**Kick-off: robot vacuum cleaner with a mop**

Our retail customers want a cheap floor robot for small homes with hard floors and thin rugs. It sweeps, vacuums and drags a damp mop in one pass while nobody is in. We plan 100,000 a year. Price decides the sale, so cost matters more than features.

**Cleaning**
- Picks up dust, hair and crumbs up to 4 mm.
- Sweeps at least 35 mm beyond its own body, for skirtings and corners.
- Mops a strip at least 160 mm wide. The cloth comes off for washing without tools.
- Holds 0.1 kg of dirt. It is emptied without tools and without turning the robot over.

**Getting about**
- Runs under furniture with 85 mm of clearance.
- Turns round on the spot between chair legs 370 mm apart.
- Drives at 0.2 m/s or more and crosses edges of 8 mm.
- Must not drive off a stair.
- Notices contact anywhere within 75° of straight ahead, at no more than 10 N.

**Power and mass**
- Runs 1.8 hours on a charge, at 14.4 V and an average of 19 W.
- Recharges overnight, within 8 hours.
- Weighs no more than 2 kg.

**Existing accessories that it must work with**
- Adapter: 19 V, 0.6 A, with a 5.5 x 2.1 mm plug.
- Dock: two sprung contacts 68 mm apart, 58 mm behind the robot's nose. They work between 11 and 13 mm above the floor, and the right one is plus. The dock calls the robot by infrared.
- Handheld infrared remote.

**Safety and service**
- No finger may reach the fan, even with everything removed that a user can remove.
- One switch cuts all drives.
- A repair shop must be able to change the battery, brushes and filter with a screwdriver at most.

Processes, suppliers and the layout are open. Please come back with a design and a verdict on each point above.

## Design

I start with the loads. At the 2 kg limit, with 0.1 kg of dirt, the robot weighs 20.6 N. It needs two driven wheels and a caster, and a round body so that it can turn in little room. The 85 mm of headroom has to hold ground clearance, bin and lid, so height is what I ration first.

**Sharing out the disc**

I settle on a body 300 mm across and 75 mm high, with the button 1 mm higher. From the nose back come the caster, the battery, the bin between the wheels, and the fan. The main board lies over the battery, where 50 mm of height is already used.

The bin could be a drawer in the tail. The mop needs a recess there, though, whose floor lies 33.5 mm up, and that leaves a drawer about 33 mm high. Between the wheels the bin gets 48 mm, and it lifts out through a lid, so the robot stays on its feet. The mouth lies right under it, and dirt only has to rise through a short chimney.

The wheels stand beside it, with their axle 16 mm behind the centre. On the spot, the nose sweeps a radius of 150.3 + 16 = 166 mm, so the robot needs 333 mm between chair legs.

A roller brush in the mouth would help on carpet. The pack is four 18650 cells in series, 14.4 V x 2.6 Ah = 37.4 Wh, which gives 1.97 hours at 19 W. Another 5 W for a roller brings that to 37.4 / 24 = 1.6 hours, which misses the target. On hard floors, two side brushes and suction should do the job. Cells of 2.0 Ah would also miss, at 1.5 hours.

**Dirt path**

Each side brush turns about an axis 120 mm from the centre, and its tufts reach 74 mm. That is 194 mm from the centre, or 43 mm past the body. The brushes turn inward at 165 rpm and feed a mouth 90 mm wide. Its front rubber lip stands 5 mm off the floor to let crumbs under, and the rear one reaches down to 0.5 mm, to hold them at the mouth.

A slot of 10 x 40 mm leads into the bin's 13 x 43 mm chimney. I expect about 4 litres a second, which rises there at 0.004 / (0.013 x 0.043) = 7 m/s. A silicone flap shuts the chimney when the fan stops. A foam prefilter and a pleated filter stand across the bin, and the fan draws through them. Four bars across its inlet leave gaps under 5 mm, so it stays guarded with the bin out. A third of the air leaves across the fan motor and cools it.

**Wheels that have to climb**

The centre of mass should lie about 20 mm ahead of the axle, and the caster touches the floor 107 mm ahead of it. The caster then carries 20.6 x 20 / 107 = 3.9 N, and each wheel 8.4 N.

A 62 mm wheel meets an 8 mm edge 20.8 mm ahead of its axle, so lifting its load takes 8.4 x 0.0208 = 0.17 N m. A 370 motor gives 3.9 mN m. Four stages of 33 to 11 teeth make 81:1, and at 65% efficiency the wheel gets 0.2 N m, with 0.3 N m at the current limit. The speed is 6,500 / 81 = 80 rpm, or 0.26 m/s.

On a plain tyre, climbing slowly would need a friction of about 0.9 at the edge. Momentum can't replace it: at 0.26 m/s it lifts the centre of mass by at most 0.26² / (2 x 9.81) = 3.4 mm, while wheels that climb 8 mm have to lift it by 8 x (107 - 20) / 107 = 6.5 mm. So the tyre has 24 lugs, 2 mm high, with gaps of 3.6 mm right across it, at the cost of some noise. A square edge enters a gap by 1.8 mm. The lug ahead of the gap then stands on top of the edge, 2.8 mm in, and is held up without friction. If the wheel slips, the next gap comes round within 15°.

At the peak, the last pinion passes 0.3 / 0.0099 = 30 N. That cluster gear is glass-filled nylon. The others alternate between acetal and plain nylon, so that unlike plastics run together. The output shaft runs in a sintered bronze bush.

Fixed wheels would be simpler, but they would hang in the air whenever the belly lands on something. So each gear case is itself the suspension arm, 52.8 mm long, with 13° or 12 mm of drop. A tension spring pulls 11.4 N on a 25 mm horn, which is 11.4 x 25 / 52.8 = 5.4 N at the tyre, and about 4 N at full drop. Since 8.4 N is more than 5.4 N, the arms rest on their upper stops on a flat floor and the ride height is fixed. A microswitch on each side reports a dropped wheel.

The caster roller is only 18 mm across and would stall at an 8 mm edge. Two ramped runners beside it come down to 4.5 mm and lift the nose first.

**Feeling furniture and stairs**

The bumper floats on three posts with 4 mm of travel. Two levers push it forward. Each spring gives about 2.5 N at 16 mm of a 41.3 mm lever, so the pair holds the bumper with 2 N. A flag on each lever breaks a light gate after 1.1 mm of bumper travel. Five infrared pairs behind dark windows see most furniture beforehand, and four receivers listen for dock and remote.

Three sensors look down: one at the nose and one 53 mm ahead of each wheel's contact. Braking from 0.26 m/s at 3 m/s² takes 11 mm. The front sensor leads the caster by only 28 mm, so the controller has about 60 ms to react.

**The mop**

The carrier holds a cloth 180 mm wide on five hook-and-loop tapes. It hangs on two hooks, and two pegs take the drag. A light spring and its own weight press it down with about 0.8 N, so it hardly unloads the wheels. It can rise 7.5 mm. With the nose 8 mm up, the belly's rear edge, 98 mm behind the axle, sinks 8 x 98 / 107 = 7.3 mm, so the cloth is 2 mm thick; one of 2.5 mm would leave only 7 mm. The hook slots lie 19 mm above the peg holes and then shift by 19 x 8 / 107 = 1.4 mm. They are therefore 8.6 mm long, with 2 mm free ahead of the raised hooks, and the mop stays flat on the floor.

**Making it**

At 100,000 a year, moulds pay for themselves on nearly every piece. Shell, chassis, bumper and gear cases are ABS with walls of 2 to 2.7 mm, 1° of draft on most walls and coved inside corners. The chassis needs slides only for the exhaust slots and the jack. One cluster gear shape serves ten places in each robot, a million a year, in three plastics that each need a mould for their own shrinkage. Gaskets, flap and cloth are die-cut, the charging pads stamped, and the caster's stem cold-headed. Motors, pack, switches, connectors and screws are bought.

**Wiring, assembly and service**

Most leads plug in round the edge of the main board. There, sockets with the same number of ways share one pin-out, so a swapped plug damages nothing. Each wheel lead leaves its motor near the pivot and only twists. A 2 A fuse and a rocker switch underneath cut all drives.

The gearboxes are built first. The chassis then takes sensors, caster, nozzle, drives, fan and boards, nearly all from above or below. Battery, bin and upper shell follow, then bumper, brushes and mop. The battery sits behind a door with two screws, and each brush is held by one screw. The filter lifts out as a cassette.

**Check against the brief**

- Furniture clearance of 85 mm: met, 76 mm over the button.
- Turning between legs 370 mm apart: met, 333 mm.
- Reach of 35 mm past the body: met toward corners, 43 mm diagonally ahead. Straight to the side it is 80 + 74 - 150 = 4 mm, a miss if skirtings need 35 mm there. The buyer must say; the brush axes would then have to move outward.
- Mop strip of 160 mm: met, 180 mm. The cloth peels off by hand.
- Crumbs of 4 mm: the lip clears 5 mm. Airflow and pickup are to be tested.
- Thin rugs: to be tested. No roller lifts dust from the pile, and nothing raises the damp cloth. If pickup fails, a roller needs cells of 24 x 1.8 / 14.4 = 3.0 Ah.
- Dirt, 0.1 kg: to be tested. The bin has about 0.29 litres ahead of the filter, but only about half of that lies below the chimney's mouth. There, 0.1 kg fits only at 0.7 kg per litre; lighter dirt needs a taller chimney or a larger bin.
- Emptying without tools or turning over: met.
- Speed of 0.2 m/s: met, 0.26 m/s.
- Edges of 8 mm: to be tested, and this is the weakest point. The lugs stand on the edge, and even with the whole weight on the two wheels, lifting it takes 10.3 x 0.0208 = 0.21 N m of the 0.3 N m that each has at the current limit. The mop's float of 7.5 mm exceeds the 7.3 mm that the belly sinks, but only just, so a warped carrier would press on the cloth. Rounded sills give the lugs less hold. The release waits until a robot has crossed 8 mm on a damp floor.
- Stairs: to be tested. Nothing looks down at the tail, so the robot may only reverse over floor that it has just crossed.
- Contact within 75° at 10 N: the bumper's rib reaches 85° to each side, with 2 N of preload head-on. I estimate up to 8 N on the flanks with friction, to be tested.
- Run time of 1.8 hours: met at 19 W with a new pack, 1.97 hours. Ageing will use up that 9%, so holding 1.8 hours for the pack's life takes larger cells.
- Recharge in 8 hours: 2.6 Ah at 0.5 A is 5.2 hours plus the taper; to be tested.
- Mass of 2 kg: I estimate 1.75 kg, to be weighed.
- Adapter, dock contacts and remote: the jack fits the plug, and the pads are met, 68 mm apart, 58 mm behind the nose and 11.6 mm up, with plus on the right. The plug's polarity and the infrared codes must still be asked of the buyer. Docking is to be tested.
- Fan out of reach: met, with gaps under 5 mm at the inlet and 5 mm slots at the exhaust.
- One switch for all drives: met.
- Service with a screwdriver: met.
- Price: not costed. At 100,000 a year the moulds are spread thinly, and no piece needs a costly material, but the parts list must be priced before release.

design.py (build123d, millimetres) builds the pieces and their assembly, and ends with product, the parts list, where each made piece names the folder of its shop programs. Its other words: bodies: what moves as one, the first standing still; joins: how the copies of a body hold; joints: a tree, each at 0 in the pose drawn; after: joints that move first; holds_by: the pair that keeps a setting, or hand, or load; lifted: off the floor for this move; stops: copies that meet at the end of a range; couples: gears, screws, belts and cables; followers: pushed along until they touch; rolls: how it runs on the floor; springs: their two ends; cables: drawn only; order: each copy with the way it comes from, and how far; show: about six seconds of the product at work; comes_out: pulls right out; along: threaded on before the wire is fixed; bends: pressed aside as the other moves; limbs: a latch, tab or flap that bends as part of its piece; yearly: how many are made in a year; spec: the ratings, loads, sizes and flows of such a product; turn: leaves its place by turning; drives: what moves each axis; tools: tool points with their payload. Part 1 of 4:

FILE: design.py
"""Robot vacuum cleaner, 300 x 75: two sprung drive wheels, a caster, two side brushes, a fan and a top-loading bin.
The nose points to -x; side -1 is the robot's left."""

from functools import cache
from math import acos, asin, atan2, cos, degrees, hypot, pi, radians, sin, tan

from build123d import *


LEFT, RIGHT = SIDES = (-1, 1)
HAND = {LEFT: "left", RIGHT: "right"}
WALL, THIN = 2.5, 2.0
DRAFT, FINE, SHUT = 1.0, 0.6, 3  # degrees, on walls, on tall ribs and bores, and where the mould's halves shut on each other
COVE, THIN_COVE = WALL / 2, THIN / 2  # radii of the inside corners


def pair(x, y):
    return [(x, -y), (x, y)]


def ahead(r, angle):
    """The place at radius r, so many degrees from the nose toward the right side."""
    return -r * cos(radians(angle)), r * sin(radians(angle))


# Shell
BODY_R, FRONT_R, FRONT_SHIFT, SHOULDER_X = 147, 141, 2, 4.5
LEDGE, SEAM, DECK, RIM, TOP = 24, 56, 69, 73.5, 75
RIM_R, NOTCH_W, REVEAL, FRONT_REVEAL = 138.5, 28, 0.3, 0.8  # the seams show as fine gaps
DISC_R, DISC_LIP, SPLIT_X, SPLIT_GAP = 130.5, 71.7, -58.2, 1.4
BUTTON_D, BUTTON_TOP, BUTTON_GAP = 35, 76, 0.7
RECESS_X, RECESS = 118, 31  # the mop's recess under the tail

# Bumper
BUMPER_R, BUMPER_WALL, BUMPER_END, BUMPER_FOOT = 149.6, 2.7, -3.7, 25.6
FLANGE_R, FLANGE_TOP, LIP_R = 138.7, 74, 146.5
RIB_LOW, RIB_HIGH, RIB_PROUD, RIB_ANGLE = 29, 34.3, 0.8, 85
STRIP_FOOT = 19.5
WINDOW_Z, WINDOW_H, WINDOW_T, WINDOW_SUNK, WINDOW_MARGIN = 51.4, 21, 1.5, 0.25, 2.6
FRONT_WINDOW_ANGLE, SIDE_WINDOW_ANGLE, SIDE_WINDOW_AT = 56, 8.5, 75.6  # half arcs, and the side window's bearing

# Side brushes
BRUSH_X, BRUSH_Y, BRUSH_ARMS, BRUSH_POSE = -89, 80, 3, 88
SLEEVE_R, SLEEVE_W, SLEEVE_H, SLEEVE_Z, TUFT_R, TUFT_W, TUFT_TRAIL = 41.5, 6.2, 4.4, 7.2, 73, 12, 12

# Screws: thread, pilot hole and clearance hole
BIG, SMALL = (2.9, 2.3, 3.3), (2.2, 1.75, 2.5)
BOSS_D, SMALL_BOSS_D, POST_D, WASHER_HEAD_D = 6.4, 4.8, 5.4, 10
FLAT_HEAD = {BIG: 5.5, SMALL: 3.8}  # countersunk heads, ISO 7050

# Underside and inside of the chassis
BELLY, BELLY_R, BELLY_NOSE, BELLY_SLOPE = 12, 121, -107, 10
FLOOR, SHELF, PLATFORM = BELLY + WALL, LEDGE + WALL, RECESS + WALL
SILL, SILL_X = 40, -20  # the front wall is low behind the windows
BRUSH_BAY_D, CASTER_BAY_D = 28, 36
BATTERY_X0, BATTERY_X1, BATTERY_Y, BATTERY_TOP = -69.6, -30.6, 40, 49.9
WELL_X0, WELL_X1, WELL_Y, WELL_R = -28.3, 50, 67, 6
SLOT_X0, SLOT_X1, SLOT_Y, SPIGOT_WALL, SPIGOT_TOP = -19, -9, 20, 1.2, 25  # suction slot; its spigot enters the bin, which so fits one way only
RUNNER_Y, RUNNER_FOOT, RUNNER_NOSE = 19.5, 4.5, -134  # two runners lift the nose over an edge, until the caster has only 4.5 left to climb
POCKET_X, POCKET_Y = 52.3, 43  # fan motor pocket
DRAIN_AT, DRAIN_D = (20, 0), 6  # in the bin well's floor
SHELL_SCREWS = [(x, y, z) for (a, b), z in ((ahead(129, 30), LEDGE), ((-27.5, 105), BELLY), ((104, 80), LEDGE)) for x, y in pair(a, b)]
DOOR_SCREWS, POCKET_SCREWS = pair(-39, 47.5), pair(92, 51)
NOZZLE_SCREWS = [*pair(-14, 53), (1.5, 0)]
ROCKER_AT, JACK_X, JACK_Z, JACK_SEAT = (19.5, -133.5), 20, 42, 144.4
PAD_PLACES, PAD_L, PAD_W, PAD_T, PAD_TAB = pair(-92, 34), 16, 14, 0.4, 4
DROP_SENSORS = [(118.5, 0), (128, -73), (128, 73)]  # radius and bearing
SENSOR_L, SENSOR_W, SENSOR_TOP, SENSOR_SEAT, SENSOR_EAR = 19, 7.5, 32, 30, 14.5
BATTERY_SOCKET, PACK_SOCKET, BATTERY_SHIFT, FAN_LEAD_HOLE = (-58, -36.3), (-53.5, -34.6), 4, (61, -37)
FERRITE_X, FERRITE_Y, LEAD_Z = -85, 70, 59.55
MOP_HOOKS, MOP_R, MOP_SHIFT, MOP_X, MOP_Y, MOP_Z, CLOTH_T = pair(124, 52), 132, 8, 70, 90, 2.5, 2
MOP_PEGS, MOP_PEG_D, MOP_SPRING_AT, MOP_DROP, MOP_RISE = pair(88, 68), 3.6, (125, 0), 1, BELLY - MOP_Z - THIN
MOP_SPIGOT_D, COIL_GRIP = 7.2, 0.3  # the spring's bore, and how much wider the spigot is at its foot
HOOK_W, BARB = 8.5, PLATFORM + MOP_DROP  # a hook's width at the plate's underside, and the height of its barb
MOP_TAPES, TAPE_L, TAPE_W, TAPE_T = [(81, y) for y in (-55, 0, 55)] + pair(115, 26), 45, 16, 0.65

# Bumper guides and levers
BUMPER_TRAVEL, BUMPER_FLOAT, SEAT_ANGLE = 4, 1.8, 40
NOSE_POST, ARM_POSTS = (-131, 0), [ahead(132, a) for a in (-56, 56)]
BUMPER_ROCK = degrees(BUMPER_TRAVEL / (2 * ARM_POSTS[1][1]))  # one arm seated, the other fully back
WINDOW_GATE_W, WINDOW_PEG_Z, WINDOW_PEG_R, BUMPER_GATE_R, GATE_STUB = 12, 42.9, 145.6, 147.7, 0.8  # the gates of windows and bumper
TAB_LOW, TAB_HIGH, SKIRT_R, SKIRT_FOOT = 20.7, 23.7, 141, 15
STRIP_SCREW_R, STRIP_ANGLES, STRIP_BOSS_TOP = 145.3, (-72, -32, 32, 72), 35
STRIP_SCREWS = [ahead(STRIP_SCREW_R, a) for a in STRIP_ANGLES]
LEVER_X, LEVER_Y, LEVER_Z, LEVER_H, LEVER_L, LEVER_ANGLE = -127, 20, 35, 6, 41.3, 95.6
LEVER_SPRING_AT, LEVER_SPRING_L, FLAG_AT, FLAG_GAP, GATE_AT, GATE_SCREW_AT, GATE_Z = 16, 14, 30, 0.8, 12, 19, 29.5

# Gearing, shared by wheels and brushes; z runs from the gear lid into the case
MODULE, PINION_TEETH, WHEEL_TEETH, BRUSH_TEETH, SHIFT, THINNING = 0.6, 11, 33, 40, 0.35, 0.06
CENTRES = MODULE * (PINION_TEETH + WHEEL_TEETH) / 2
GEAR_FACE, GEAR_L, GEAR_STEP, END_PLAY, RUNNING_PLAY = 3, 8, 3.6, 0.8, 0.12
CLUSTER_WEB, OUTPUT_WEB = 1.1, 2.2  # how far the webs are sunk
PIN_D, PIN_L, SHAFT_D, SHAFT_FLATS, SHAFT_SHOULDER, SHAFT_END = 2, 14, 7.82, 5.6, 11.6, 17.4
BUSH_D, BUSH_L, BUSH_LIP, COLLAR_D, CASE_WALL, PIN_PLAY, PIN_SLOT = 11, 5, 1, 15, 2.2, 0.5, 0.3
MOTOR_SHAFT_L, FAN_SHAFT_L = 6.4, 13
MOTOR_BOSS_D, MOTOR_BOSS_PLAY = 6.2, 0.1  # the bearing boss of the 370 and 500 motors, and its play in the gear lid


class Gearbox:
    """A spur train in one line along -x from the motor."""

    def __init__(self, clusters, teeth, radius, screws, motor_screws, motor_thread):
        self.teeth, self.radius, self.motor_thread = teeth, radius, motor_thread
        self.clusters = [(-CENTRES * (k + 1), END_PLAY + GEAR_STEP * k) for k in range(clusters)]
        self.output_x = self.clusters[-1][0] - MODULE * (PINION_TEETH + teeth) / 2
        self.output_z = END_PLAY + GEAR_STEP * clusters
        self.depth = self.clusters[-1][1] + GEAR_L + END_PLAY
        self.pins = [(x, max(z - 2, -0.7)) for x, z in self.clusters]
        self.output_pin_z = self.output_z + 5.5 - PIN_L
        self.screws = [(-CENTRES * between, side * (radius - 2.8)) for between, side in screws]
        self.motor_screws = pair(0, motor_screws / 2)
        self.ratio = (WHEEL_TEETH / PINION_TEETH) ** clusters * teeth / PINION_TEETH


WHEEL_BOX = Gearbox(3, WHEEL_TEETH, 14, [(1.5, -1), (1.5, 1), (3.5, -1), (3.5, 1)], 17, 3)  # 81:1
BRUSH_BOX = Gearbox(2, BRUSH_TEETH, 16, [(1.5, -1), (2.5, 1)], 22, 2.5)  # 32.7:1

# Wheel modules
TYRE_D, TYRE_W, RIM_D, TREADS, TYRE_KEYS = 62, 14, 55, 24, 6
LUG_H, LUG_GAP = 2, 3.6  # the gaps run right across the tyre, so that an edge enters them and a lug stands on it
HUB_RING_R, HUB_RING_T = 4.65, 1.5  # the ring round the hub's screw
AXLE_X, AXLE_Z, CASE_Y, WHEEL_Y, DROP = 16, TYRE_D / 2, 85, 112, 13
PIVOT_X = AXLE_X - WHEEL_BOX.output_x
TRUNNION_D, SLEEVE_D, HORN_T, HORN_EYE = 8, 29, 3.5, 25
FINGER_X, FINGER_TIP, FINGER_D, FINGER_WEB = 13, 26, 3.5, 20  # from the pivot; the finger behind the horn works the wheel-drop switch near full drop
BAY_X0, BAY_X1, BAY_X2, BAY_X3 = -16.8, -2, 49.8, 87  # the wheel bay: arch from X0 to X2, gear case from X1 to X3
BAY_Y0, BAY_Y1, BAY_Y2, BAY_Y3 = 80.5, 102, 105, 121
ROOF, ANCHOR_X, ANCHOR_H, COVER_EAR = 50, 8, 7.5, AXLE_Z
COVER_SCREWS = [(-10, 91), (58, 114), (95, 88)]
SWITCH_X, SWITCH_Y, SWITCH_Z, SWITCH_T, SWITCH_HOLES, SWITCH_PITCH, SWITCH_BACK = 67.5, 94, ROOF + 5.4, 5.8, 6.5, 5, 1.8
LEAF_ROOT, LEAF_TIP, LEAF_SWING = (-5, 5.3), (-9.5, -11.9), 11
WHEEL_MOTOR_D, WHEEL_MOTOR_L, MOTOR_TAB, MOTOR_THREAD_L = 24.4, 30.8, 9.5, 4
ENCODER_T, ENCODER_BORE, TAB_HOLE = 1.2, 6.6, 2.2

# Brush drives
BRUSH_BOX_ANGLE, BRUSH_MOTOR_D, BRUSH_MOTOR_L = 16, 32, 17.5
BRUSH_LID_Z = SHELF + THIN + BRUSH_BOX.depth
BRUSH_EAR, BRUSH_EARS = BRUSH_LID_Z - 2.5, pair(BRUSH_BOX.output_x + 14, 19.5)

# Caster
CASTER_X, TRAIL, ROLLER_D, ROLLER_W, ROLLER_WEB, STEM_D, STEM_Z, STEM_L, SOCKET_TOP = -97, 6, 18, 11, 2, 4, 19.8, 18.8, 36

# Fan
FAN_X, IMPELLER_D, BLADES, INLET_D, SCROLL_TOP = 93, 56, 9, 28, 46.3
SCROLL_START, SCROLL_MID, OUTLET_Y0, OUTLET_Y1 = 31, 36, 14, 40
FAN_MOTOR_D, FAN_MOTOR_L, FAN_MOTOR_SCREWS = 27.7, 16, pair(FAN_X, 8.5)
FAN_SCREWS, VENTS = [(64, 36), (105, -39), (133, 4)], [17.5 + 6.3 * k for k in range(4)]
VENT_W, VENT_H, GUARD_BAR, GUARD_PITCH = 5, 11.4, 1.3, 5.8
COOLING_PORT, COOLING_SLOTS = (101, 34.1), [-36 + 6.5 * k for k in range(6)]  # a third of the filtered air leaves across the fan motor
DUCT_X, DUCT_Y, DUCT_TOP, GASKET_T, GASKET_W = 52.1, 30, 60, 3, 4

# Bin
BIN_FOOT, BIN_TOP, BIN_Y, BIN_WALL, BIN_PLAY = 16.6, 64.3, 62.4, 1.8, 0.6
CHIMNEY_TOP, FLAP_PEGS, FILTER_X, FILTER_T, BIN_COVER_Z = 42, pair(-2, 13), 30, 12, 66
CHIMNEY_OUT = SPIGOT_WALL + 0.35  # 13 x 43: 4 litres a second rise at 7 m/s
CATCH_X, CATCH_W, CATCH_Y, CATCH_Z, LATCH_W, LATCH_Y, LATCH_T, LATCH_TIP = 11, 8, 65, 48, 30, 63.5, 1.7, 41
KNUCKLE_Y, KNUCKLE_D, KNUCKLE_W, KNUCKLES, BIN_PIN_L, COVER_OPEN = 65.45, 4.1, 7.6, (CATCH_X - 20, CATCH_X + 20), 16, 183
SEAL_T, FOAM_SQUEEZE, FLAP_T, PEG_D = 2.5, 0.8, 0.5, 3.1
FILTER_GAP, FILTER_GASKET_T = SEAL_T - FOAM_SQUEEZE, 4

# Lid, panel and button
HINGE_X, HINGE_Y, HINGE_Z, HINGE_W, HINGE_PEG_D, LID_OPEN = -74, 66, 68.5, 14, 3.9, 100
NECK_R, NECK_T, FOOT_X0, FOOT_X1, MAGNET_X, MAGNET_SEAT = 17.2, 4.4, -56.2, -40, 118, 6.15
PEG_END = HINGE_W / 2 + 3.2
PANEL_SCREWS, CUP_Z = pair(-115, 28) + pair(-68, 48) + pair(-68, 84), 67.5
BUTTON_PLAY, SWITCH_STROKE, SWITCH_H = 0.3, 0.7, 4.3  # the switch clicks after 0.3, and its rubber plunger takes the rest
BUTTON_TRAVEL = BUTTON_PLAY + SWITCH_STROKE
STEM_FOOT, GUIDE_TOP, SWITCH_AT, BUTTON_FOOT = 59.3, 72.7, (SPLIT_X, -11), DECK + BUTTON_TRAVEL  # the skirt stops on the deck

# Boards
BOARD_X0, BOARD_X1, BOARD_Y, BOARD_Z, BOARD_T = -102, -44, 56, 55.5, 1.6
BOARD_SCREWS, BUZZER_AT, STEM_HOLE = pair(-95, 50) + pair(-52, 50), (-75, -29), 7
CRESCENT_R0, CRESCENT_R1, CRESCENT_ANGLE, CRESCENT_Z = 121, 134.5, 80, 48
CRESCENT_SCREWS = pair(-117.5, 24) + pair(*ahead(128, 64))
EYES = (-SIDE_WINDOW_AT, -42, 0, 42, SIDE_WINDOW_AT)  # bearings of the infrared pairs
EYE_R, EYE_APART, EYE_MOUTH, MULLION = 128, 7.6, 141, 3
RECEIVER_Y, RECEIVER_AT, RECEIVER_TOP = 13, 69.5, 60.4  # for dock and remote: a pair at the nose, and one behind each side window
SOCKET_MOUTH, SOCKET_BACK = 6.25, 1.35  # JST PH, side entry, from its row of pins
FRONT_ROW, REAR_ROW, SIDE_ROW = BOARD_X0 + SOCKET_MOUTH, BOARD_X1 - SOCKET_MOUTH, BOARD_Y - SOCKET_MOUTH
POWER_PITCH, POWER_MOUTH, POWER_BACK, POWER_Y = 2.5, 9.2, 2.3, 8.7  # JST XH, side entry, for the rocker switch alone
# Sockets with the same number of ways have one pin-out: two for the 19 V inlets, three for sensors and switches, four for fan and brushes, five for the wheels
SOCKETS = {  # ways, x, y, and the way that the mouth faces
    "jack": (2, REAR_ROW, 16.5, 0), "fan": (4, REAR_ROW, -3.5, 0),
    "left wheel": (5, REAR_ROW, -26.5, 0), "right wheel": (5, REAR_ROW, 26.5, 0),
    "left drop switch": (3, REAR_ROW, -37.6, 0), "right drop switch": (3, REAR_ROW, 37.6, 0),
    "left brush": (4, -85, -SIDE_ROW, -90), "right brush": (4, -85, SIDE_ROW, 90),
    "left gate": (3, FRONT_ROW, -36.5, 180), "right gate": (3, FRONT_ROW, 36.5, 180),
    "left drop sensor": (3, FRONT_ROW, -26, 180), "right drop sensor": (3, FRONT_ROW, 26, 180), "front drop sensor": (3, FRONT_ROW, 3, 180),
    "crescent": (8, FRONT_ROW, -12, 180), "pads": (2, FRONT_ROW, 14.5, 180),
}
CRESCENT_SOCKET, ENCODER_SOCKET = (8, -123.5, -12), (5, 10, 0, 0)
CRESCENT_PINS = ["+3V3", "right_remote", "PULSE", "right_eye", "front_eye", "left_eye", "left_remote", "GND"]  # pin 1 lies toward the right side on both boards


# ---------------------------------------------------------------- sketches and features

def rect(x0, x1, y0, y1, r=0):
    with BuildSketch() as s, Locations(((x0 + x1) / 2, (y0 + y1) / 2)):
        if r:
            RectangleRounded(abs(x1 - x0), abs(y1 - y0), r)
        else:
            Rectangle(abs(x1 - x0), abs(y1 - y0))
    return s.sketch


def rects(length, width, places, r=0):
    with BuildSketch() as s, Locations(*places):
        add(rect(-length / 2, length / 2, -width / 2, width / 2, r))
    return s.sketch


def discs(d, places=((0, 0),)):
    with BuildSketch() as s, Locations(*places):
        Circle(d / 2)
    return s.sketch


def slot(a, b, d):
    with BuildSketch() as s, Locations(((a[0] + b[0]) / 2, (a[1] + b[1]) / 2)):
        SlotCenterToCenter(hypot(b[0] - a[0], b[1] - a[1]), d, rotation=degrees(atan2(b[1] - a[1], b[0] - a[0])))
    return s.sketch


def outline(points, r=0):
    with BuildSketch() as s:
        with BuildLine():
            Polyline(*points, close=True)
        make_face()
        if r:
            fillet(s.vertices(), r)
    return s.sketch


def sector(r0, r1, angle):
    """A ring's part that reaches angle to each side of the nose."""
    fan = outline([(0, 0), *(ahead(2 * r1, angle * k / 2) for k in range(-2, 3))])
    return (discs(2 * r1) - discs(2 * r0)) & fan


def level(shape, *heights):
    """The shape's edges that lie flat at these heights."""
    return [e for e in shape.edges() if any(all(abs((e @ t).Z - z) < 1e-3 for t in (0, 0.5, 1)) for z in heights)]


def drafted(sketch, z0, z1, angle=DRAFT, on=Plane.XY, root=0, end=0):
    """The sketch extruded from z0, where it has its size, narrowing toward z1. root: the radius of a cove round its foot; end: that of its far edges."""
    solids = []
    for face in sketch.faces():
        solid = Solid.extrude(face.moved(Pos(0, 0, z0)), (0, 0, z1 - z0))
        if angle:
            sides = [f for f in solid.faces() if abs(f.normal_at().Z) < 0.5]
            solid = solid.draft(sides, Plane((0, 0, z0), z_dir=(0, 0, z1 - z0)), angle)
        if end:
            solid = solid.fillet(end, level(solid, z1))
        if root:
            ground = Solid.extrude(Face.make_rect(1000, 1000, Plane.XY.offset(z0)), (0, 0, z0 - z1))
            solid = solid.fuse(ground)
            solid = solid.fillet(root, [e for e in level(solid, z0) if e.length < 999]).cut(ground).solid()
        solids.append(solid.moved(on.location))
    return Compound(solids)


def pad(sketch, z0, z1, angle=DRAFT, on=Plane.XY, **radii):
    add(drafted(sketch, z0, z1, angle, on, **radii))


def pocket(sketch, z0, z1, angle=DRAFT, on=Plane.XY, **radii):
    add(drafted(sketch, z0, z1, angle, on, **radii), mode=Mode.SUBTRACT)


def lean(height, angle=DRAFT):
    return height * tan(radians(angle))


def turned(*profile):
    """A solid of revolution about z, from (radius, z) corners."""
    with BuildPart() as p:
        with BuildSketch(Plane.XZ):
            add(outline(profile))
        revolve(axis=Axis.Z)
    return p.part


def pilots(places, d, mouth, floor, angle=FINE):
    """Cored holes with a lead-in, from the height of their mouth to that of their floor."""
    way = 1 if floor > mouth else -1
    pin = turned((0, mouth), (d / 2 + 0.3, mouth), (d / 2, mouth + 0.3 * way), (d / 2 - abs(floor - mouth) * tan(radians(angle)), floor), (0, floor))
    with Locations(*places):
        add(pin, mode=Mode.SUBTRACT)


def holes(places, d, z0, z1):
    pocket(discs(d, places), z0, z1, 0)


def countersinks(places, screw, face, through):
    """Seats of flush screws that go in from below."""
    head, bore = FLAT_HEAD[screw] / 2 + 0.05, screw[2] / 2
    with Locations(*places):
        add(turned((0, face), (head, face), (head, face + 0.15), (bore, face + 0.15 + head - bore), (bore, through), (0, through)), mode=Mode.SUBTRACT)


def sided(sketch, side):
    return sketch if side == RIGHT else sketch.mirror(Plane.XZ)


def flat_place(location, x, y):
    at = (location * Pos(x, y)).position
    return at.X, at.Y


FORWARD = Plane((0, 0, 0), x_dir=(0, -1, 0), z_dir=(-1, 0, 0))  # sketch x across, sketch y up, z toward the nose
SIDEWAYS = Plane.XZ  # sketch x along, sketch y up, z toward the left
FLIP = Rot(180, 0, 0)


def wheel_drive(side):
    return Plane((PIVOT_X, side * CASE_Y, AXLE_Z), x_dir=(1, 0, 0), z_dir=(0, side, 0)).location


def brush_drive(side):
    return Pos(BRUSH_X, side * BRUSH_Y, BRUSH_LID_Z) * Rot(0, 0, side * BRUSH_BOX_ANGLE) * FLIP * Pos(-BRUSH_BOX.output_x, 0)


def lever_place(side, z=LEVER_Z):
    """x along the lever, y toward the tail."""
    place = Pos(LEVER_X, side * LEVER_Y, z) * Rot(0, 0, side * LEVER_ANGLE)
    return place * FLIP if side == RIGHT else place


def sensor_place(r, angle, z=0):
    return Pos(*ahead(r, angle), z) * Rot(0, 0, (90 if angle >= 0 else -90) - angle)


SENSOR_SCREWS = [flat_place(sensor_place(*at), SENSOR_EAR, 0) for at in DROP_SENSORS]


JACK_PLACE = Pos(JACK_X, JACK_SEAT, JACK_Z) * Rot(-90, 0, 0)


# ---------------------------------------------------------------- chassis

def tail(inset=0):
    """What lies behind the shoulders, which slant forward as they run in."""
    x = SHOULDER_X + inset
    return outline([(200, -159), (200, 159), (x + 4, 159), (x - 4, 135), (x - 4, -135), (x + 4, -159)])


def plan(inset=0):
    """The shell at its seam: the tail's circle, and the smaller one that the bumper covers."""
    return (discs(2 * (BODY_R - inset)) & tail(inset)) + discs(2 * (FRONT_R - inset), [(FRONT_SHIFT, 0)])


def shell_room(z):
    """The room within the shell's wall, from the seam to a floor or ceiling with coved corners."""
    rear = drafted(discs(2 * (BODY_R - WALL)), SEAM, z, end=COVE) & drafted(tail(WALL), SEAM, z)
    return rear + drafted(discs(2 * (FRONT_R - WALL), [(FRONT_SHIFT, 0)]), SEAM, z, end=COVE)


@cache
def tub(inset=0):
    """The chassis' outside, or with an inset the room in it."""
    slope = inset * (1 - tan(radians(BELLY_SLOPE)))
    belly = discs(2 * (BELLY_R - slope)) & rect(BELLY_NOSE + slope, 200, -200, 200)
    belly -= slot((CASTER_X, 0), (-200, 0), CASTER_BAY_D + 2 * slope)
    belly -= discs(BRUSH_BAY_D + 2 * slope, pair(BRUSH_X, BRUSH_Y))
    with BuildSketch() as floor:
        add(belly)
        if not inset:
            fillet(floor.vertices().filter_by(lambda v: v.X < 0 and abs(v.X - CASTER_X) > 0.1), 3)
    room, cove = inset == WALL, 0 if inset else COVE
    with BuildPart() as p:
        add(shell_room(SHELF) if room else drafted(plan(inset), SEAM, LEDGE + inset))
        pad(floor.sketch, LEDGE + inset, BELLY + inset, BELLY_SLOPE, root=cove)
        pocket(rect(RECESS_X - inset, 200, -200, 200), BELLY, RECESS + inset)
        pocket(rect(POCKET_X - inset, 200, -POCKET_Y - inset, POCKET_Y + inset, 3 + inset), BELLY, RECESS + inset, end=cove)
        if room:
            fillet(level(p.part, FLOOR) + [e for e in level(p.part, PLATFORM) if (e @ 0.5).X > RIM_R], COVE)
    return p.part


def wheel_bay(side, out=0):
    corners = [(BAY_X1 - out, BAY_Y0 - out), (BAY_X3 + out, BAY_Y0 - out), (BAY_X3 + out, BAY_Y2 + out), (BAY_X2 + out, BAY_Y2 + out),
               (BAY_X2 + out, BAY_Y3 + out), (BAY_X0 - out, BAY_Y3 + out), (BAY_X0 - out, BAY_Y1 - out), (BAY_X1 - out, BAY_Y1 - out)]
    return outline([(x, side * y) for x, y in corners], 2)


def wheel_opening(side):
    return drafted(wheel_bay(side), AXLE_Z, BELLY, -DRAFT)


def saddles(side):
    """The seats of a wheel module's trunnions, half in the chassis and half in the cover; inside the bay their ends lean."""
    on, inner, outer = Plane(wheel_drive(side)), BAY_Y0 - CASE_Y, BAY_Y2 - CASE_Y
    seats = drafted(discs(SLEEVE_D + 0.4), inner + 4, inner - 6, 0, on) + drafted(discs(TRUNNION_D + 0.4), outer - 4, outer + 6, 0, on)
    return seats - drafted(rect(BAY_X1, BAY_X3, side * (BAY_Y0 + 1), side * (BAY_Y2 - 1)), BELLY, ROOF, SHUT + 1)


def sill_gaps():
    """Over the low front wall, and down to the levers."""
    return [drafted(rect(-200, SILL_X, -200, 200), SEAM, SILL, SHUT), drafted(rects(30, 38, pair(-135, 47)), SILL, LEVER_Z - LEVER_H / 2 - 1, SHUT)]


def scroll(out=0):
    """The fan's volute, opening clockwise from its tongue, and the outlet to the tail."""
    first, second = (SCROLL_START + SCROLL_MID) / 2, OUTLET_Y1
    centre = FAN_X - SCROLL_MID + second
    s = discs(2 * (first + out), [(FAN_X + SCROLL_START - first, 0)]) & rect(0, 200, -100, 0)
    s += discs(2 * (second + out), [(centre, 0)]) & rect(0, centre, 0, 100)
    s += discs(2 * (SCROLL_START + out), [(FAN_X, 0)]) & rect(centre, 200, 0, OUTLET_Y0)
    return s + rect(centre, 200, OUTLET_Y0 - out, OUTLET_Y1 + out)


def bin_well(out=0):
    return rect(WELL_X0 - out, WELL_X1 + out, -WELL_Y - out, WELL_Y + out, WELL_R + out)


def suction_slot(out=0):
    return rect(SLOT_X0 - out, SLOT_X1 + out, -SLOT_Y - out, SLOT_Y + out, 2 + out)


def runners():
    profile = outline([(RUNNER_NOSE - 0.3, LEDGE), (RUNNER_NOSE, SKIRT_FOOT + 0.5), (CASTER_X - 7, RUNNER_FOOT), (CASTER_X + 5, RUNNER_FOOT), (CASTER_X + 14, BELLY), (CASTER_X + 14, LEDGE)])
    return drafted(rects(80, WALL, pair(CASTER_X, RUNNER_Y)), LEDGE, 0, FINE) & drafted(profile, -30, 30, 0, SIDEWAYS)


def vent_cores():
    return drafted(rects(VENT_W, VENT_H, [(-y, (PLATFORM + SCROLL_TOP) / 2) for y in VENTS], 1), -BODY_R - 1, -137, DRAFT, FORWARD)


def jack_core(out=3):
    """The jack's spot face and its hole, for an M8 x 1 panel socket."""
    return turned((0, -4.5), (4.1, -4.5), (4.15, 0), (5.5, 0), (5.5, out), (0, out)).moved(JACK_PLACE)


def screw_wells(wells, top, d):
    """Hollow posts that are cored from the underside."""
    for x, y, z in wells:
        pad(discs(d + 3.6, [(x, y)]), z + WALL, top, FINE)
        pocket(discs(d, [(x, y)]), z, top - WALL, FINE)


@cache
def make_chassis():
    """The tub that carries every module."""
    room = tub(WALL)
    with BuildPart() as walls:
        for side in SIDES:
            pad(wheel_bay(side, WALL + lean(AXLE_Z - FLOOR)), FLOOR - 0.03, AXLE_Z, root=COVE)
        pad(scroll(THIN) - scroll(), PLATFORM, SCROLL_TOP, root=THIN_COVE)
        pad(rect(JACK_X - 8, JACK_X + 8, JACK_SEAT - 2.8, 150), SHELF, JACK_Z + 8, FINE)  # seat of the jack's nut, and the cradle that keeps it from turning
        pad(rects(1.8, 6, [(JACK_X + way * 7.4, JACK_SEAT - 4) for way in (-1, 1)]), SHELF, JACK_Z + 3, FINE)
        pad(rects(1.6, 6, [(JACK_X, JACK_SEAT - 4)]), SHELF, JACK_Z - 7.55, FINE)
        add(tub(1), mode=Mode.INTERSECT)
    with BuildPart() as p:
        add(tub())
        add(runners())
        add(room, mode=Mode.SUBTRACT)
        add(walls.part)
        # rebate for the upper shell, and the low front wall with its gaps for the levers
        pocket(discs(2 * (BODY_R - 1.1)) & rect(SHOULDER_X + WALL + 1, 200, -200, 200), SEAM, SEAM - 1.7, 0)
        rim = discs(2 * BODY_R + 2) - discs(2 * (FRONT_R - WALL - 1), [(FRONT_SHIFT, 0)])
        pocket(rim, SEAM, SEAM - REVEAL, 0)
        pocket(rim - tail(-0.2), SEAM, SEAM - FRONT_REVEAL, 0)
        for gap in sill_gaps():
            add(gap, mode=Mode.SUBTRACT)
        # battery well and bin well, back to back
        pad(rect(BATTERY_X0 - WALL, WELL_X0, -BATTERY_Y - WALL, BATTERY_Y + WALL, 3), FLOOR, BATTERY_TOP + WALL, root=COVE)
        pad(bin_well(WALL + 0.6), FLOOR, SEAM, FINE)
        add(drafted(bin_well(WALL + 0.6), FLOOR, FLOOR + WALL, FINE, root=COVE) - drafted(rects(20, 2 * POCKET_Y + WALL, [(POCKET_X, 0)]), BELLY, RECESS, 0))
        pocket(bin_well(lean(SEAM - FLOOR)), SEAM, FLOOR, end=COVE)
        pocket(rect(BATTERY_X0, BATTERY_X1, -BATTERY_Y, BATTERY_Y, 2), BELLY, BATTERY_TOP, end=COVE)
        for x0, x1, end, side in ((-65.6, -35.8, BATTERY_SHIFT - 37.2, LEFT), (-58, -42, BATTERY_SHIFT + 33.2, RIGHT)):  # ribs at the pack's ends
            for x in (x0, x1):
                pad(rect(x - 0.9, x + 0.9, end, side * (BATTERY_Y + 0.8)), BATTERY_TOP, BELLY + 4, FINE)
        pocket(rect(WELL_X1 - 2, WELL_X1 + 3.2, -DUCT_Y - GASKET_W - 2, DUCT_Y + GASKET_W + 2), SEAM, SCROLL_TOP - 3, 2)
        pad(rects(1.6, 5.6, pair(-12, BIN_Y + 3.1) + pair(36, BIN_Y + 3.1)), FLOOR, FLOOR + 8)  # guides of the bin
        pad(rects(2.5, 3, pair(WELL_X0 + BIN_PLAY - 1.35, 50)), FLOOR, SEAM - 3)  # ribs that hold it against the fan's gasket
        pad(rects(50, 1.6, pair(18, 50)), FLOOR, BIN_FOOT, 0)  # rails that it stands on
        holes([DRAIN_AT], DRAIN_D, BELLY, FLOOR)
        pad(suction_slot(SPIGOT_WALL), FLOOR, SPIGOT_TOP)
        pocket(suction_slot(), BELLY, SPIGOT_TOP)
        pad(discs(SMALL_BOSS_D, NOZZLE_SCREWS), FLOOR, BIN_FOOT - 0.2)
        pilots(NOZZLE_SCREWS, SMALL[1], BELLY, BIN_FOOT - 0.2)
        pilots(MOP_PEGS, MOP_PEG_D + 0.5, BELLY, FLOOR, 0)
        pad(discs(11.6, [MOP_SPRING_AT]) - discs(8.6, [MOP_SPRING_AT]), RECESS, RECESS - 2.5, 3)
        # wheel bays, with the saddles of the trunnions and the bosses of the covers
        for side in SIDES:
            add(wheel_opening(side), mode=Mode.SUBTRACT)
            add(saddles(side), mode=Mode.SUBTRACT)
            ears = [flat_place(brush_drive(side), *at) for at in BRUSH_EARS]
            for places, top in (([(x, side * y) for x, y in COVER_SCREWS], COVER_EAR + 0.8), (ears, BRUSH_EAR)):
                for at in places:
                    foot = SHELF if hypot(*at) > BELLY_R else FLOOR
                    pad(discs(BOSS_D, [at]), foot, top, FINE)
                    if top - foot < 8:
                        pad(discs(BOSS_D, [at]), LEDGE, LEDGE - 2, 0)
                    pilots([at], BIG[1], top, min(foot, top - 8))
        holes(pair(BRUSH_X, BRUSH_Y), COLLAR_D + 0.3, LEDGE, SHELF)
        holes([flat_place(brush_drive(side), BRUSH_BOX.pins[-1][0], 0) for side in SIDES], 5.4, LEDGE - 0.3, SHELF)
        # screw wells of the upper shell, posts of the two boards
        screw_wells(SHELL_SCREWS, SEAM, 7)
        holes([at[:2] for at in SHELL_SCREWS], BIG[2], SEAM - WALL, SEAM)
        pad(discs(8.6, BOARD_SCREWS), FLOOR, BOARD_Z - 9, FINE)
        pad(discs(BOSS_D, BOARD_SCREWS), BOARD_Z - 9, BOARD_Z, FINE)
        pocket(discs(5, BOARD_SCREWS), BELLY, BOARD_Z - 10.6, FINE)
        pilots(BOARD_SCREWS, BIG[1], BOARD_Z, BOARD_Z - 8.8)
        pad(rects(1.6, 6, [SWITCH_AT]), BATTERY_TOP + WALL, BOARD_Z, 0)  # bears the push on the switch
        pad(discs(BOSS_D, CRESCENT_SCREWS), SHELF, CRESCENT_Z, FINE)
        pilots(CRESCENT_SCREWS, BIG[1], CRESCENT_Z, SHELF)
        # caster socket
        pad(discs(9, [(CASTER_X, 0)]), SHELF, SOCKET_TOP)
        with BuildSketch() as ribs, Locations((CASTER_X, 0)), PolarLocations(11.8, 6, 30):
            Rectangle(16, 1.7)
        pad(ribs.sketch & rect(BELLY_NOSE - 5.5, 0, -30, 30), SHELF, SOCKET_TOP - 2, FINE)
        pilots([(CASTER_X, 0)], STEM_D + 0.2, LEDGE, SOCKET_TOP, 0)
        # posts of the bumper's tabs
        posts = [NOSE_POST, *ARM_POSTS]
        pad(discs(POST_D + 0.02, posts), LEDGE, TAB_LOW - 0.3, FINE)
        pad(discs(POST_D, posts), SHELF, TAB_LOW + 11.5)
        pilots(posts, BIG[1], TAB_LOW - 0.3, TAB_LOW + 10)
        # lever posts, spring cradles and the seats of the light gates
        for side in SIDES:
            place = lever_place(side, 0)
            along = lambda x0, x1, y0, y1: outline([flat_place(place, *at) for at in ((x0, y0), (x1, y0), (x1, y1), (x0, y1))])
            seat, gate = 1.5 + LEVER_SPRING_L, [flat_place(place, FLAG_AT, GATE_SCREW_AT)]
            pad(along(LEVER_SPRING_AT - 4.7, LEVER_SPRING_AT + 4.7, seat - 4, seat + 1.8) - along(LEVER_SPRING_AT - 3, LEVER_SPRING_AT + 3, 0, seat - 0.1),
                SHELF, LEVER_Z + 4, FINE)
            pad(along(LEVER_SPRING_AT - 0.7, LEVER_SPRING_AT + 0.7, seat - 4, seat + 0.5), SHELF, LEVER_Z - 2.9, FINE)
            pad(along(FLAG_AT - 5, FLAG_AT + 5, GATE_AT - 0.8, GATE_AT + 0.8) + discs(SMALL_BOSS_D, gate), SHELF, GATE_Z)
            pad(discs(SMALL_BOSS_D, gate), LEDGE, LEDGE - 1.5, 0)
            pilots(gate, SMALL[1], GATE_Z, GATE_Z - 5.1)
        pivots = pair(LEVER_X, LEVER_Y)
        pad(discs(7.4, pivots), SHELF, LEVER_Z - LEVER_H / 2)
        pad(discs(POST_D, pivots), LEVER_Z - LEVER_H / 2, LEVER_Z + LEVER_H / 2 + 0.3, FINE)
        pilots(pivots, BIG[1], LEVER_Z + LEVER_H / 2 + 0.3, SHELF)
        # fan: motor face, bosses of its covers, exhaust slots
        pad(discs(BOSS_D, FAN_SCREWS), PLATFORM, SCROLL_TOP, FINE)
        pilots(FAN_SCREWS, BIG[1], SCROLL_TOP, PLATFORM)
        holes([(FAN_X, 0)], 6.4, RECESS, PLATFORM)
        holes(FAN_MOTOR_SCREWS, 3.3, RECESS, PLATFORM)
        add(vent_cores(), mode=Mode.SUBTRACT)
        pocket(rects(18, 9, [COOLING_PORT], 2), RECESS, PLATFORM, 0)
        pad(discs(BOSS_D, DOOR_SCREWS), FLOOR, BELLY + 10)
        pilots(DOOR_SCREWS, BIG[1], BELLY, BELLY + 8.3)
        pad(slot(*POCKET_SCREWS, 14.6) - rect(0, 200, -POCKET_Y - 1, POCKET_Y + 1), FLOOR, FLOOR + THIN, 0)
        pocket(slot(*POCKET_SCREWS, 10.4), BELLY, BELLY + THIN, 0)
        pad(discs(BOSS_D, POCKET_SCREWS), FLOOR + THIN, BELLY + THIN + 10)
        pilots(POCKET_SCREWS, BIG[1], BELLY + THIN, BELLY + THIN + 8.3)
        # openings: drop sensors, charging pads, rocker switch, plugs, mop hooks, jack
        for r, angle in DROP_SENSORS:
            pocket(rects(SENSOR_L, SENSOR_W, [sensor_place(r, angle)], 1.5), LEDGE, SHELF, 0)
        pad(discs(SMALL_BOSS_D, SENSOR_SCREWS), SHELF, SENSOR_SEAT)
        pilots(SENSOR_SCREWS, SMALL[1], SENSOR_SEAT, SENSOR_SEAT - 5)
        pocket(rects(1.1, PAD_TAB + 0.4, [(x + way * (PAD_L / 2 - 0.4), y) for x, y in PAD_PLACES for way in (-1, 1)]), BELLY, FLOOR, 0)
        holes(PAD_PLACES, 6, BELLY, FLOOR)  # for the leads, which are soldered to the pads beforehand
        pocket(rects(19.2, 12.9, [ROCKER_AT]), LEDGE, SHELF, 0)
        pocket(rects(9.4, 5.6, [BATTERY_SOCKET], 0.4), BATTERY_TOP - COVE, BATTERY_TOP + WALL, 0)
        pocket(rects(11, 6, [FAN_LEAD_HOLE], 1), RECESS, PLATFORM, 0)  # passes the fan's plug, a four-way JST PH
        pocket(rects(8.6, 4.6, [(x - 0.9, y) for x, y in MOP_HOOKS]), RECESS, PLATFORM, 0)  # longer toward the nose, as the mop stays flat when the body tilts
        add(jack_core(), mode=Mode.SUBTRACT)
    return p.part


def make_battery_door():
    """Closes the battery well from below; its edge is a ramp"""
    with BuildPart() as p:
        pad(rect(BATTERY_X0 - 2, BATTERY_X1 + 2, -BATTERY_Y - 2, BATTERY_Y + 2, 3) + slot(*DOOR_SCREWS, 12), BELLY, BELLY - THIN, 35)
        pad(rects(1.4, 60, [(BATTERY_X0 + 1, 0), (BATTERY_X1 - 1, 0)]), BELLY, BELLY + 3)
        countersinks(DOOR_SCREWS, BIG, BELLY - THIN, BELLY)
    return p.part


def make_motor_cover():
    """Closes the fan motor's pocket, flush with the belly; the cooling air leaves by the slots in its back"""
    back, top = RECESS_X - 6, BELLY + THIN
    with BuildPart() as p:
        pad(rect(POCKET_X + 0.3, back + THIN, -POCKET_Y + 0.3, POCKET_Y - 0.3, 3) + slot(*POCKET_SCREWS, 10), top, BELLY, 3)
        pad(rect(back - 1, back + 1.2, -POCKET_Y + 1.2, POCKET_Y - 1.2), top, RECESS - 0.3)
        pocket(rects(10, 4, [(back, y) for y in COOLING_SLOTS]), RECESS, top + 2)
        pocket(discs(8, [(FAN_X, 0)]), top, top - 0.9, 0)
        countersinks(POCKET_SCREWS, BIG, BELLY, top)
    return p.part


# ---------------------------------------------------------------- upper shell, panel, lid and button

def bin_opening():
    return drafted(bin_well(0.75), SEAM, DECK, -DRAFT)


def collar_gap():
    """Where the bin well's collar is open toward the fan; its edges lean"""
    return drafted(rect(WELL_X1, 100, -DUCT_Y - GASKET_W - 2, DUCT_Y + GASKET_W + 2), DECK - WALL, SEAM, -SHUT - 1)


def hinge_slots():
    return drafted(rects(28, HINGE_W + 0.8, pair(HINGE_X + 8.5, HINGE_Y)), DECK, HINGE_Z - 3.8, FINE)


def receiver_gaps():
    """In the skirt, over the two receivers at the nose"""
    return drafted(rects(20, 22, pair(-FRONT_R, RECEIVER_Y + 7)), SEAM, RECEIVER_TOP + 0.6, 3)


@cache
def make_upper_shell():
    under = DECK - WALL
    with BuildPart() as p:
        pad(plan(), SEAM, RIM)
        pocket(discs(2 * RIM_R) + (discs(2 * BODY_R + 4) - tail(0.4)), RIM, DECK, 3)
        fillet([e for e in p.edges().group_by(Axis.Z)[-1] if e.geom_type == GeomType.LINE or e.radius > RIM_R + 1], 0.8)
        add(shell_room(under), mode=Mode.SUBTRACT)
        hollow = (discs(2 * (BODY_R - WALL - 0.4)) - discs(2 * (RIM_R + WALL))) & rect(SHOULDER_X + WALL, 200, -200, 200)
        pocket(hollow - rect(100, 200, -NOTCH_W / 2 - 2, NOTCH_W / 2 + 2), under - COVE, RIM - WALL, end=0.9)
        pad((discs(2 * (BODY_R - 1.25)) - discs(2 * (BODY_R - WALL))) & rect(SHOULDER_X + WALL + 1.5, 200, -200, 200), SEAM, SEAM - 1.5, 0)  # tongue
        # finger notch
        notch = turned((RIM_R - 1, RIM - 3.3), (RIM_R + 4, RIM + 0.8), (RIM_R - 1, RIM + 0.8))
        add(notch & drafted(rect(100, 200, -NOTCH_W / 2, NOTCH_W / 2), RIM + 1, DECK, 3), mode=Mode.SUBTRACT)
        pocket(rect(RIM_R + 2.6, BODY_R - WALL - 1.2, -NOTCH_W / 2, NOTCH_W / 2), under, RIM - 3.3)
        # collar of the bin well
        pad(bin_well(3.3), under, SEAM, root=COVE)
        add(collar_gap(), mode=Mode.SUBTRACT)
        add(bin_opening(), mode=Mode.SUBTRACT)
        add(receiver_gaps(), mode=Mode.SUBTRACT)
        # bosses
        screws = [at[:2] for at in SHELL_SCREWS]
        pad(discs(BOSS_D, screws), under, SEAM, FINE)
        pilots(screws, BIG[1], SEAM, under)
        pad(discs(SMALL_BOSS_D + 4.2, PANEL_SCREWS), under, CUP_Z - THIN, 0)
        pocket(discs(SMALL_BOSS_D + 0.4, PANEL_SCREWS), DECK, CUP_Z, 0)
        holes(PANEL_SCREWS, SMALL[2], CUP_Z - THIN, CUP_Z)
        # slots and saddles of the lid's hinge
        pad(rects(8, HINGE_W + 9.4, pair(HINGE_X, HINGE_Y)), under, HINGE_Z - 3.8, 0)
        add(hinge_slots(), mode=Mode.SUBTRACT)
        groove = discs(HINGE_PEG_D + 0.3, [(HINGE_X, HINGE_Z)]) + rect(HINGE_X - HINGE_PEG_D / 2 - 0.15, HINGE_X + HINGE_PEG_D / 2 + 0.15, HINGE_Z, TOP)
        for side in SIDES:
            pocket(groove, side * (HINGE_Y - PEG_END - 0.3), side * (HINGE_Y + PEG_END + 0.3), 0, SIDEWAYS)
        # guide of the button and seat of the lid's magnet
        pad(discs(9.2, [(SPLIT_X, 0)]), under, STEM_FOOT, FINE)
        pad(discs(9, [(SPLIT_X, 0)]), DECK, GUIDE_TOP)
        pilots([(SPLIT_X, 0)], POST_D + 0.4, GUIDE_TOP, STEM_FOOT)
        holes([SWITCH_AT], 3.5, under, DECK)
        pad(discs(9.4, [(MAGNET_X, 0)]), under, DECK - 4.6, 0)
        pilots([(MAGNET_X, 0)], MAGNET_SEAT, DECK, DECK - 3, 0)
        holes([(BUZZER_AT[0] + 4 * k, BUZZER_AT[1]) for k in (-1, 0, 1)], 2.2, under, DECK)  # sound holes
    return p.part


def top_plate(way):
    """The disc's part ahead of (-1) or behind (1) the seam, with its lip and the button's half of the opening."""
    edge = SPLIT_X + way * SPLIT_GAP / 2
    keep = rect(edge, way * 200, -200, 200) - discs(BUTTON_D + 2 * BUTTON_GAP, [(SPLIT_X, 0)])
    with BuildPart() as p:
        add(turned((0, TOP), (DISC_R - 0.35, TOP), (DISC_R, TOP - 0.35), (DISC_R, DISC_LIP), (DISC_R - 1.7, DISC_LIP), (DISC_R - 2, TOP - WALL), (0, TOP - WALL)))
        add(drafted(keep, DISC_LIP, TOP, 0), mode=Mode.INTERSECT)
    return p.part


def make_front_panel():
    under = TOP - WALL
    with BuildPart() as p:
        add(top_plate(-1))
        # bosses, ribs that stand on the deck, and keepers of the hinge pegs
        pad(discs(SMALL_BOSS_D, PANEL_SCREWS), under, CUP_Z)
        pilots(PANEL_SCREWS, SMALL[1], CUP_Z, under)
        pad(rects(1.3, 100, [(-98, 0)]) + rects(30, 1.3, pair(-83, 40)), under, DECK)
        pad(rects(7, 1.3, pair(HINGE_X, HINGE_Y - PEG_END + 1.2) + pair(HINGE_X, HINGE_Y + PEG_END - 1.2)), under, HINGE_Z + HINGE_PEG_D / 2 + 0.2, 0)
    return p.part

def make_lid():
    under = TOP - WALL
    with BuildPart() as p:
        add(top_plate(1))
        # ribs that stiffen it and hold the bin down, frames for the hinge arms, seat of the magnet
        pad(rects(70, 1.3, pair(11, 45)), under, BIN_COVER_Z + THIN + 0.25)
        pad(rects(1.3, 190, [(-34, 0), (62, 0)]) + rects(44, 1.3, pair(84, 45)), under, DECK + 0.6)
        for x, y in pair((FOOT_X0 + FOOT_X1) / 2, HINGE_Y):
            length = FOOT_X1 - FOOT_X0
            pad(rects(length - 3, HINGE_W + 2.8, [(x + 2.8, y)]) - rects(length + 0.2, HINGE_W + 0.2, [(x, y)]), under, under - 1.5, 0)
        pad(discs(8.8, [(MAGNET_X, 0)]), under, DECK)
        pilots([(MAGNET_X, 0)], MAGNET_SEAT, DECK, DECK + 3.2, 0)
    return p.part


def make_hinge_arm():
    """A gooseneck about its pegs, which meets the front panel when the lid is open"""
    under, half = TOP - WALL - HINGE_Z, 2.2
    edge = SPLIT_X - SPLIT_GAP / 2 - HINGE_X
    angle = degrees(atan2(under, edge) - asin(half / hypot(under, edge))) - LID_OPEN
    neck = (discs(2 * (NECK_R + NECK_T)) - discs(2 * NECK_R)) & outline([(0, 0), (40, under), (40, -40), (40 / tan(radians(-angle)), -40)])
    spoke = slot((0, 0), (NECK_R + NECK_T - half - 0.1, 0), 2 * half).moved(Rot(0, 0, angle))
    profile = neck + spoke + rect(FOOT_X0 - HINGE_X, FOOT_X1 - HINGE_X, 1.4, under)
    with BuildPart() as p:
        for way in (-1, 1):
            pad(profile, 0, way * HINGE_W / 2, FINE)
            add(turned((0, 0), (HINGE_PEG_D / 2, 0), (HINGE_PEG_D / 2, way * (PEG_END - 0.3)), (HINGE_PEG_D / 2 - 0.3, way * PEG_END), (0, way * PEG_END)))
    return p.part


def make_button():
    under, foot = BUTTON_TOP - THIN, BUTTON_FOOT
    with BuildPart() as p:
        pad(discs(BUTTON_D), foot, BUTTON_TOP)
        fillet(p.edges().sort_by(Axis.Z)[-1], 0.8)
        # stem, and the finger that works the switch and keeps the button from turning
        pocket(discs(BUTTON_D - 3.2), foot, under)
        pad(discs(POST_D + 0.2), under, STEM_FOOT, FINE)
        pad(discs(3, [(0, SWITCH_AT[1])]), under, BOARD_Z + BOARD_T + SWITCH_H + BUTTON_PLAY, FINE)
        pilots([(0, 0)], BIG[1], STEM_FOOT, under - 2)
    return p.part


# ---------------------------------------------------------------- bumper

def bumper_r(z):
    return BUMPER_R - (z - BUMPER_FOOT) * tan(radians(FINE))


@cache
def skin(outer, inner):
    """The layer of the bumper's wall between two depths under its face."""
    return turned(*((bumper_r(z) - depth, z) for depth, z in ((outer, 36), (outer, 68), (inner, 68), (inner, 36))))


def window_outline(angle, out, skew):
    """A window as seen from an angle skew beside its middle: its round ends are foreshortened."""
    r, end = bumper_r(WINDOW_Z) - WINDOW_SUNK - WINDOW_T / 2, WINDOW_H / 2 + out
    reach = radians(angle) + out / r
    centres, tips = ([r * sin(radians(skew) + way * arc) for way in (-1, 1)] for arc in (reach - end / r, reach))
    with BuildSketch() as s:
        add(rect(*centres, WINDOW_Z - end, WINDOW_Z + end))
        for centre, tip in zip(centres, tips):
            with Locations((centre, WINDOW_Z)):
                Ellipse(abs(tip - centre), end)
    return s.sketch


def window_layer(angle, out, outer, inner, skew=0):
    return drafted(window_outline(angle, out, skew), 60, 160, 0, FORWARD) & skin(outer, inner)


def front_half():
    return drafted(rect(-200, BUMPER_END + 0.2, -200, 200), BUMPER_FOOT, TOP, FINE)


def stub_room():
    """For the front window's gate stub, behind the lip of its recess"""
    return drafted(rects(WINDOW_GATE_W + 2, 2, [(0, WINDOW_Z - WINDOW_H / 2 - 0.3)]), 140, bumper_r(WINDOW_Z) - WINDOW_SUNK - 0.7, FINE, FORWARD)


@cache
def make_bumper():
    under = FLANGE_TOP - WALL
    inner = bumper_r(under) - BUMPER_WALL
    with BuildPart() as p:
        add(turned((BUMPER_R, BUMPER_FOOT), (bumper_r(TOP - 0.5), TOP - 0.5), (bumper_r(TOP) - 0.5, TOP), (LIP_R, TOP), (LIP_R - 0.3, FLANGE_TOP),
                   (FLANGE_R, FLANGE_TOP), (FLANGE_R, under + 0.3), (inner, under), (BUMPER_R - BUMPER_WALL, BUMPER_FOOT)))
        fillet(level(p.part, under), COVE)
        add(front_half(), mode=Mode.INTERSECT)
        for side in SIDES:  # the flange's ends are cut back
            pocket(sided(outline([(-10.5, 137), (-5.9, LIP_R - 0.2), (5, LIP_R - 0.2), (5, 137)]), side), under - COVE, TOP, 0)
        rib = turned((BUMPER_R - 1, RIB_LOW), (BUMPER_R + RIB_PROUD - 0.1, RIB_LOW + 0.1), (BUMPER_R + RIB_PROUD - 0.2, RIB_HIGH - 0.5), (BUMPER_R - 1, RIB_HIGH + 0.5))
        add(rib & drafted(sector(100, 160, RIB_ANGLE), BUMPER_FOOT, 40, 0))
        for angle, side in ((FRONT_WINDOW_ANGLE, 0), (SIDE_WINDOW_ANGLE, LEFT), (SIDE_WINDOW_ANGLE, RIGHT)):
            skew = side * (90 - SIDE_WINDOW_AT)
            with Locations(Rot(0, 0, -90 * side)):
                add(window_layer(angle, WINDOW_MARGIN, -1, WINDOW_SUNK, skew), mode=Mode.SUBTRACT)
                dish = p.faces().sort_by_distance((*ahead(BUMPER_R, side * SIDE_WINDOW_AT), WINDOW_Z))[0]
                chamfer(dish.edges(), WINDOW_MARGIN - 0.4, WINDOW_SUNK - 0.02, reference=dish)
                add(window_layer(angle, 0.22, -1, WINDOW_SUNK + WINDOW_T, skew), mode=Mode.SUBTRACT)
        # Emitter and receiver each have an opening, and the mullion between them covers the spot where the pane would mirror one into the other
        behind, low = BUMPER_R - BUMPER_WALL, WINDOW_Z - 6.5
        for angle in EYES[1:-1]:
            (x, y), slant = ahead(behind, angle), cos(radians(angle))
            pocket(rects(7 * slant, 13, [(y + way * (MULLION + 7) / 2 * slant, WINDOW_Z) for way in (-1, 1)], 2), 12 - x, -12 - x, FINE, FORWARD)
        for side in SIDES:
            pocket(rect(side * (RECEIVER_Y - 2), side * (RECEIVER_Y + 17), low, RECEIVER_TOP, 2), 152, 138, FINE, FORWARD)
            x = ahead(behind, EYES[-1])[0]
            pocket(rect(x - 17, x - MULLION / 2, low, low + 13, 3) + rect(x + MULLION / 2, x + MULLION / 2 + 7, low, low + 13, 2), side * 150, side * 130, DRAFT, SIDEWAYS)
            pocket(discs(3, [(x, WINDOW_PEG_Z)]), side * 150, side * 130, FINE, SIDEWAYS)
        add(stub_room(), mode=Mode.SUBTRACT)
        # bosses of the strip
        for at in STRIP_ANGLES:
            with Locations(Rot(0, 0, -at)):
                pad(discs(SMALL_BOSS_D, [(-STRIP_SCREW_R, 0)]) + rect(-STRIP_SCREW_R, 1.5 - BUMPER_R, -SMALL_BOSS_D / 2, SMALL_BOSS_D / 2), STRIP_BOSS_TOP, BUMPER_FOOT, FINE)
        pilots(STRIP_SCREWS, SMALL[1], BUMPER_FOOT, STRIP_BOSS_TOP - 1.8)
    return p.part


def make_window(angle):
    with BuildPart() as p:
        add(window_layer(angle, 0, WINDOW_SUNK, WINDOW_SUNK + WINDOW_T))
    return p.part


def make_front_window():
    return make_window(FRONT_WINDOW_ANGLE)


def make_side_window():
    """A peg on its back passes through the bumper's wall and carries the gate"""
    with BuildPart() as p:
        add(make_window(SIDE_WINDOW_ANGLE))
        pad(discs(1.6, [(0, WINDOW_PEG_Z)]), bumper_r(WINDOW_PEG_Z) - WINDOW_T, WINDOW_PEG_R, DRAFT, FORWARD)
    return p.part


def tab_slot(post, slack, aside, out=0):
    """A V that centres the bumper on the post, and lets it float sideways as soon as it leaves that seat."""
    (x, y), r = post, POST_D / 2 + 0.03 + out
    apex, end = x + slack + r / sin(radians(SEAT_ANGLE)), x - BUMPER_TRAVEL - r
    widest = apex - (aside + r) / tan(radians(SEAT_ANGLE))
    return outline([(apex, y), (widest, y + aside + r), (end - 7 * out, y + aside + r), (end - 7 * out, y - aside - r), (widest, y - aside - r)], r)


def make_bumper_strip():
    """The bumper's lowest band. Its arms seat on their posts, and a hit on one flank swings it about the other arm's post."""
    outer, inner = BUMPER_R + 0.1, BUMPER_R - 1.9
    with BuildPart() as p:
        add(turned((outer - 0.7, BUMPER_FOOT), (outer - 0.7, BUMPER_FOOT - REVEAL), (outer - 0.1, BUMPER_FOOT - REVEAL), (outer, TAB_HIGH),
                   (outer - 0.1, STRIP_FOOT + 0.4), (outer - 0.5, STRIP_FOOT), (inner + 0.1, STRIP_FOOT), (inner, TAB_LOW),
                   (SKIRT_R + 1.8, TAB_LOW), (SKIRT_R + 1.6, SKIRT_FOOT), (SKIRT_R + 0.3, SKIRT_FOOT), (SKIRT_R, TAB_HIGH), (inner, TAB_HIGH), (inner + 0.1, BUMPER_FOOT)))
        add(drafted(rect(-200, BUMPER_END + 0.2, -200, 200), TAB_HIGH, BUMPER_FOOT, 3) + drafted(rect(-200, BUMPER_END + 0.2, -200, 200), TAB_HIGH, SKIRT_FOOT, 3), mode=Mode.INTERSECT)
        for guide in ((NOSE_POST, 0.4, BUMPER_FLOAT + 0.8), *((post, 0, BUMPER_FLOAT) for post in ARM_POSTS)):
            pad(tab_slot(*guide, 3) & discs(2 * (SKIRT_R + 1)), TAB_HIGH, TAB_LOW, 0)
            pocket(tab_slot(*guide), TAB_LOW, TAB_HIGH, 0)
        pad(discs(SMALL_BOSS_D + 0.2, STRIP_SCREWS) + Sketch([rect(-STRIP_SCREW_R, 1 - BUMPER_R, -1.5, 1.5).moved(Rot(0, 0, -a)) for a in STRIP_ANGLES]), TAB_HIGH, BUMPER_FOOT, 0)
        holes(STRIP_SCREWS, SMALL[2], TAB_LOW, BUMPER_FOOT)
        pocket(rects(2.6, 10, [(-BUMPER_GATE_R, 0)]), BUMPER_FOOT, BUMPER_FOOT - GATE_STUB, 3)  # room for the bumper's gate stub, behind the seam
    return p.part


def make_bumper_lever():
    """Pushes the bumper forward; its flag enters the light gate when the bumper is pressed"""
    tip = lever_place(LEFT) * Pos(LEVER_L, 0)
    tip_d = 2 * (bumper_r(LEVER_Z - LEVER_H / 2 + 3) - BUMPER_WALL - 0.03 - hypot(tip.position.X, tip.position.Y))
    with BuildPart() as p:
        for way in (-1, 1):
            pad(discs(9) + rect(0, LEVER_L, -1.5, 1.5) + discs(tip_d, [(LEVER_L, 0)]), 0, way * LEVER_H / 2)
            pad(rect(FLAG_AT - 0.7, FLAG_AT + 0.7, 0, GATE_AT - FLAG_GAP), 0, way * LEVER_H / 2)
        pad(discs(3.4, [(LEVER_SPRING_AT, 0)]), 0, -5, 2, SIDEWAYS)
        holes([(0, 0)], POST_D + 0.2, -LEVER_H / 2, LEVER_H / 2)
        holes([(LEVER_L, 0)], 1.6, -LEVER_H / 2, LEVER_H / 2)
    return p.part
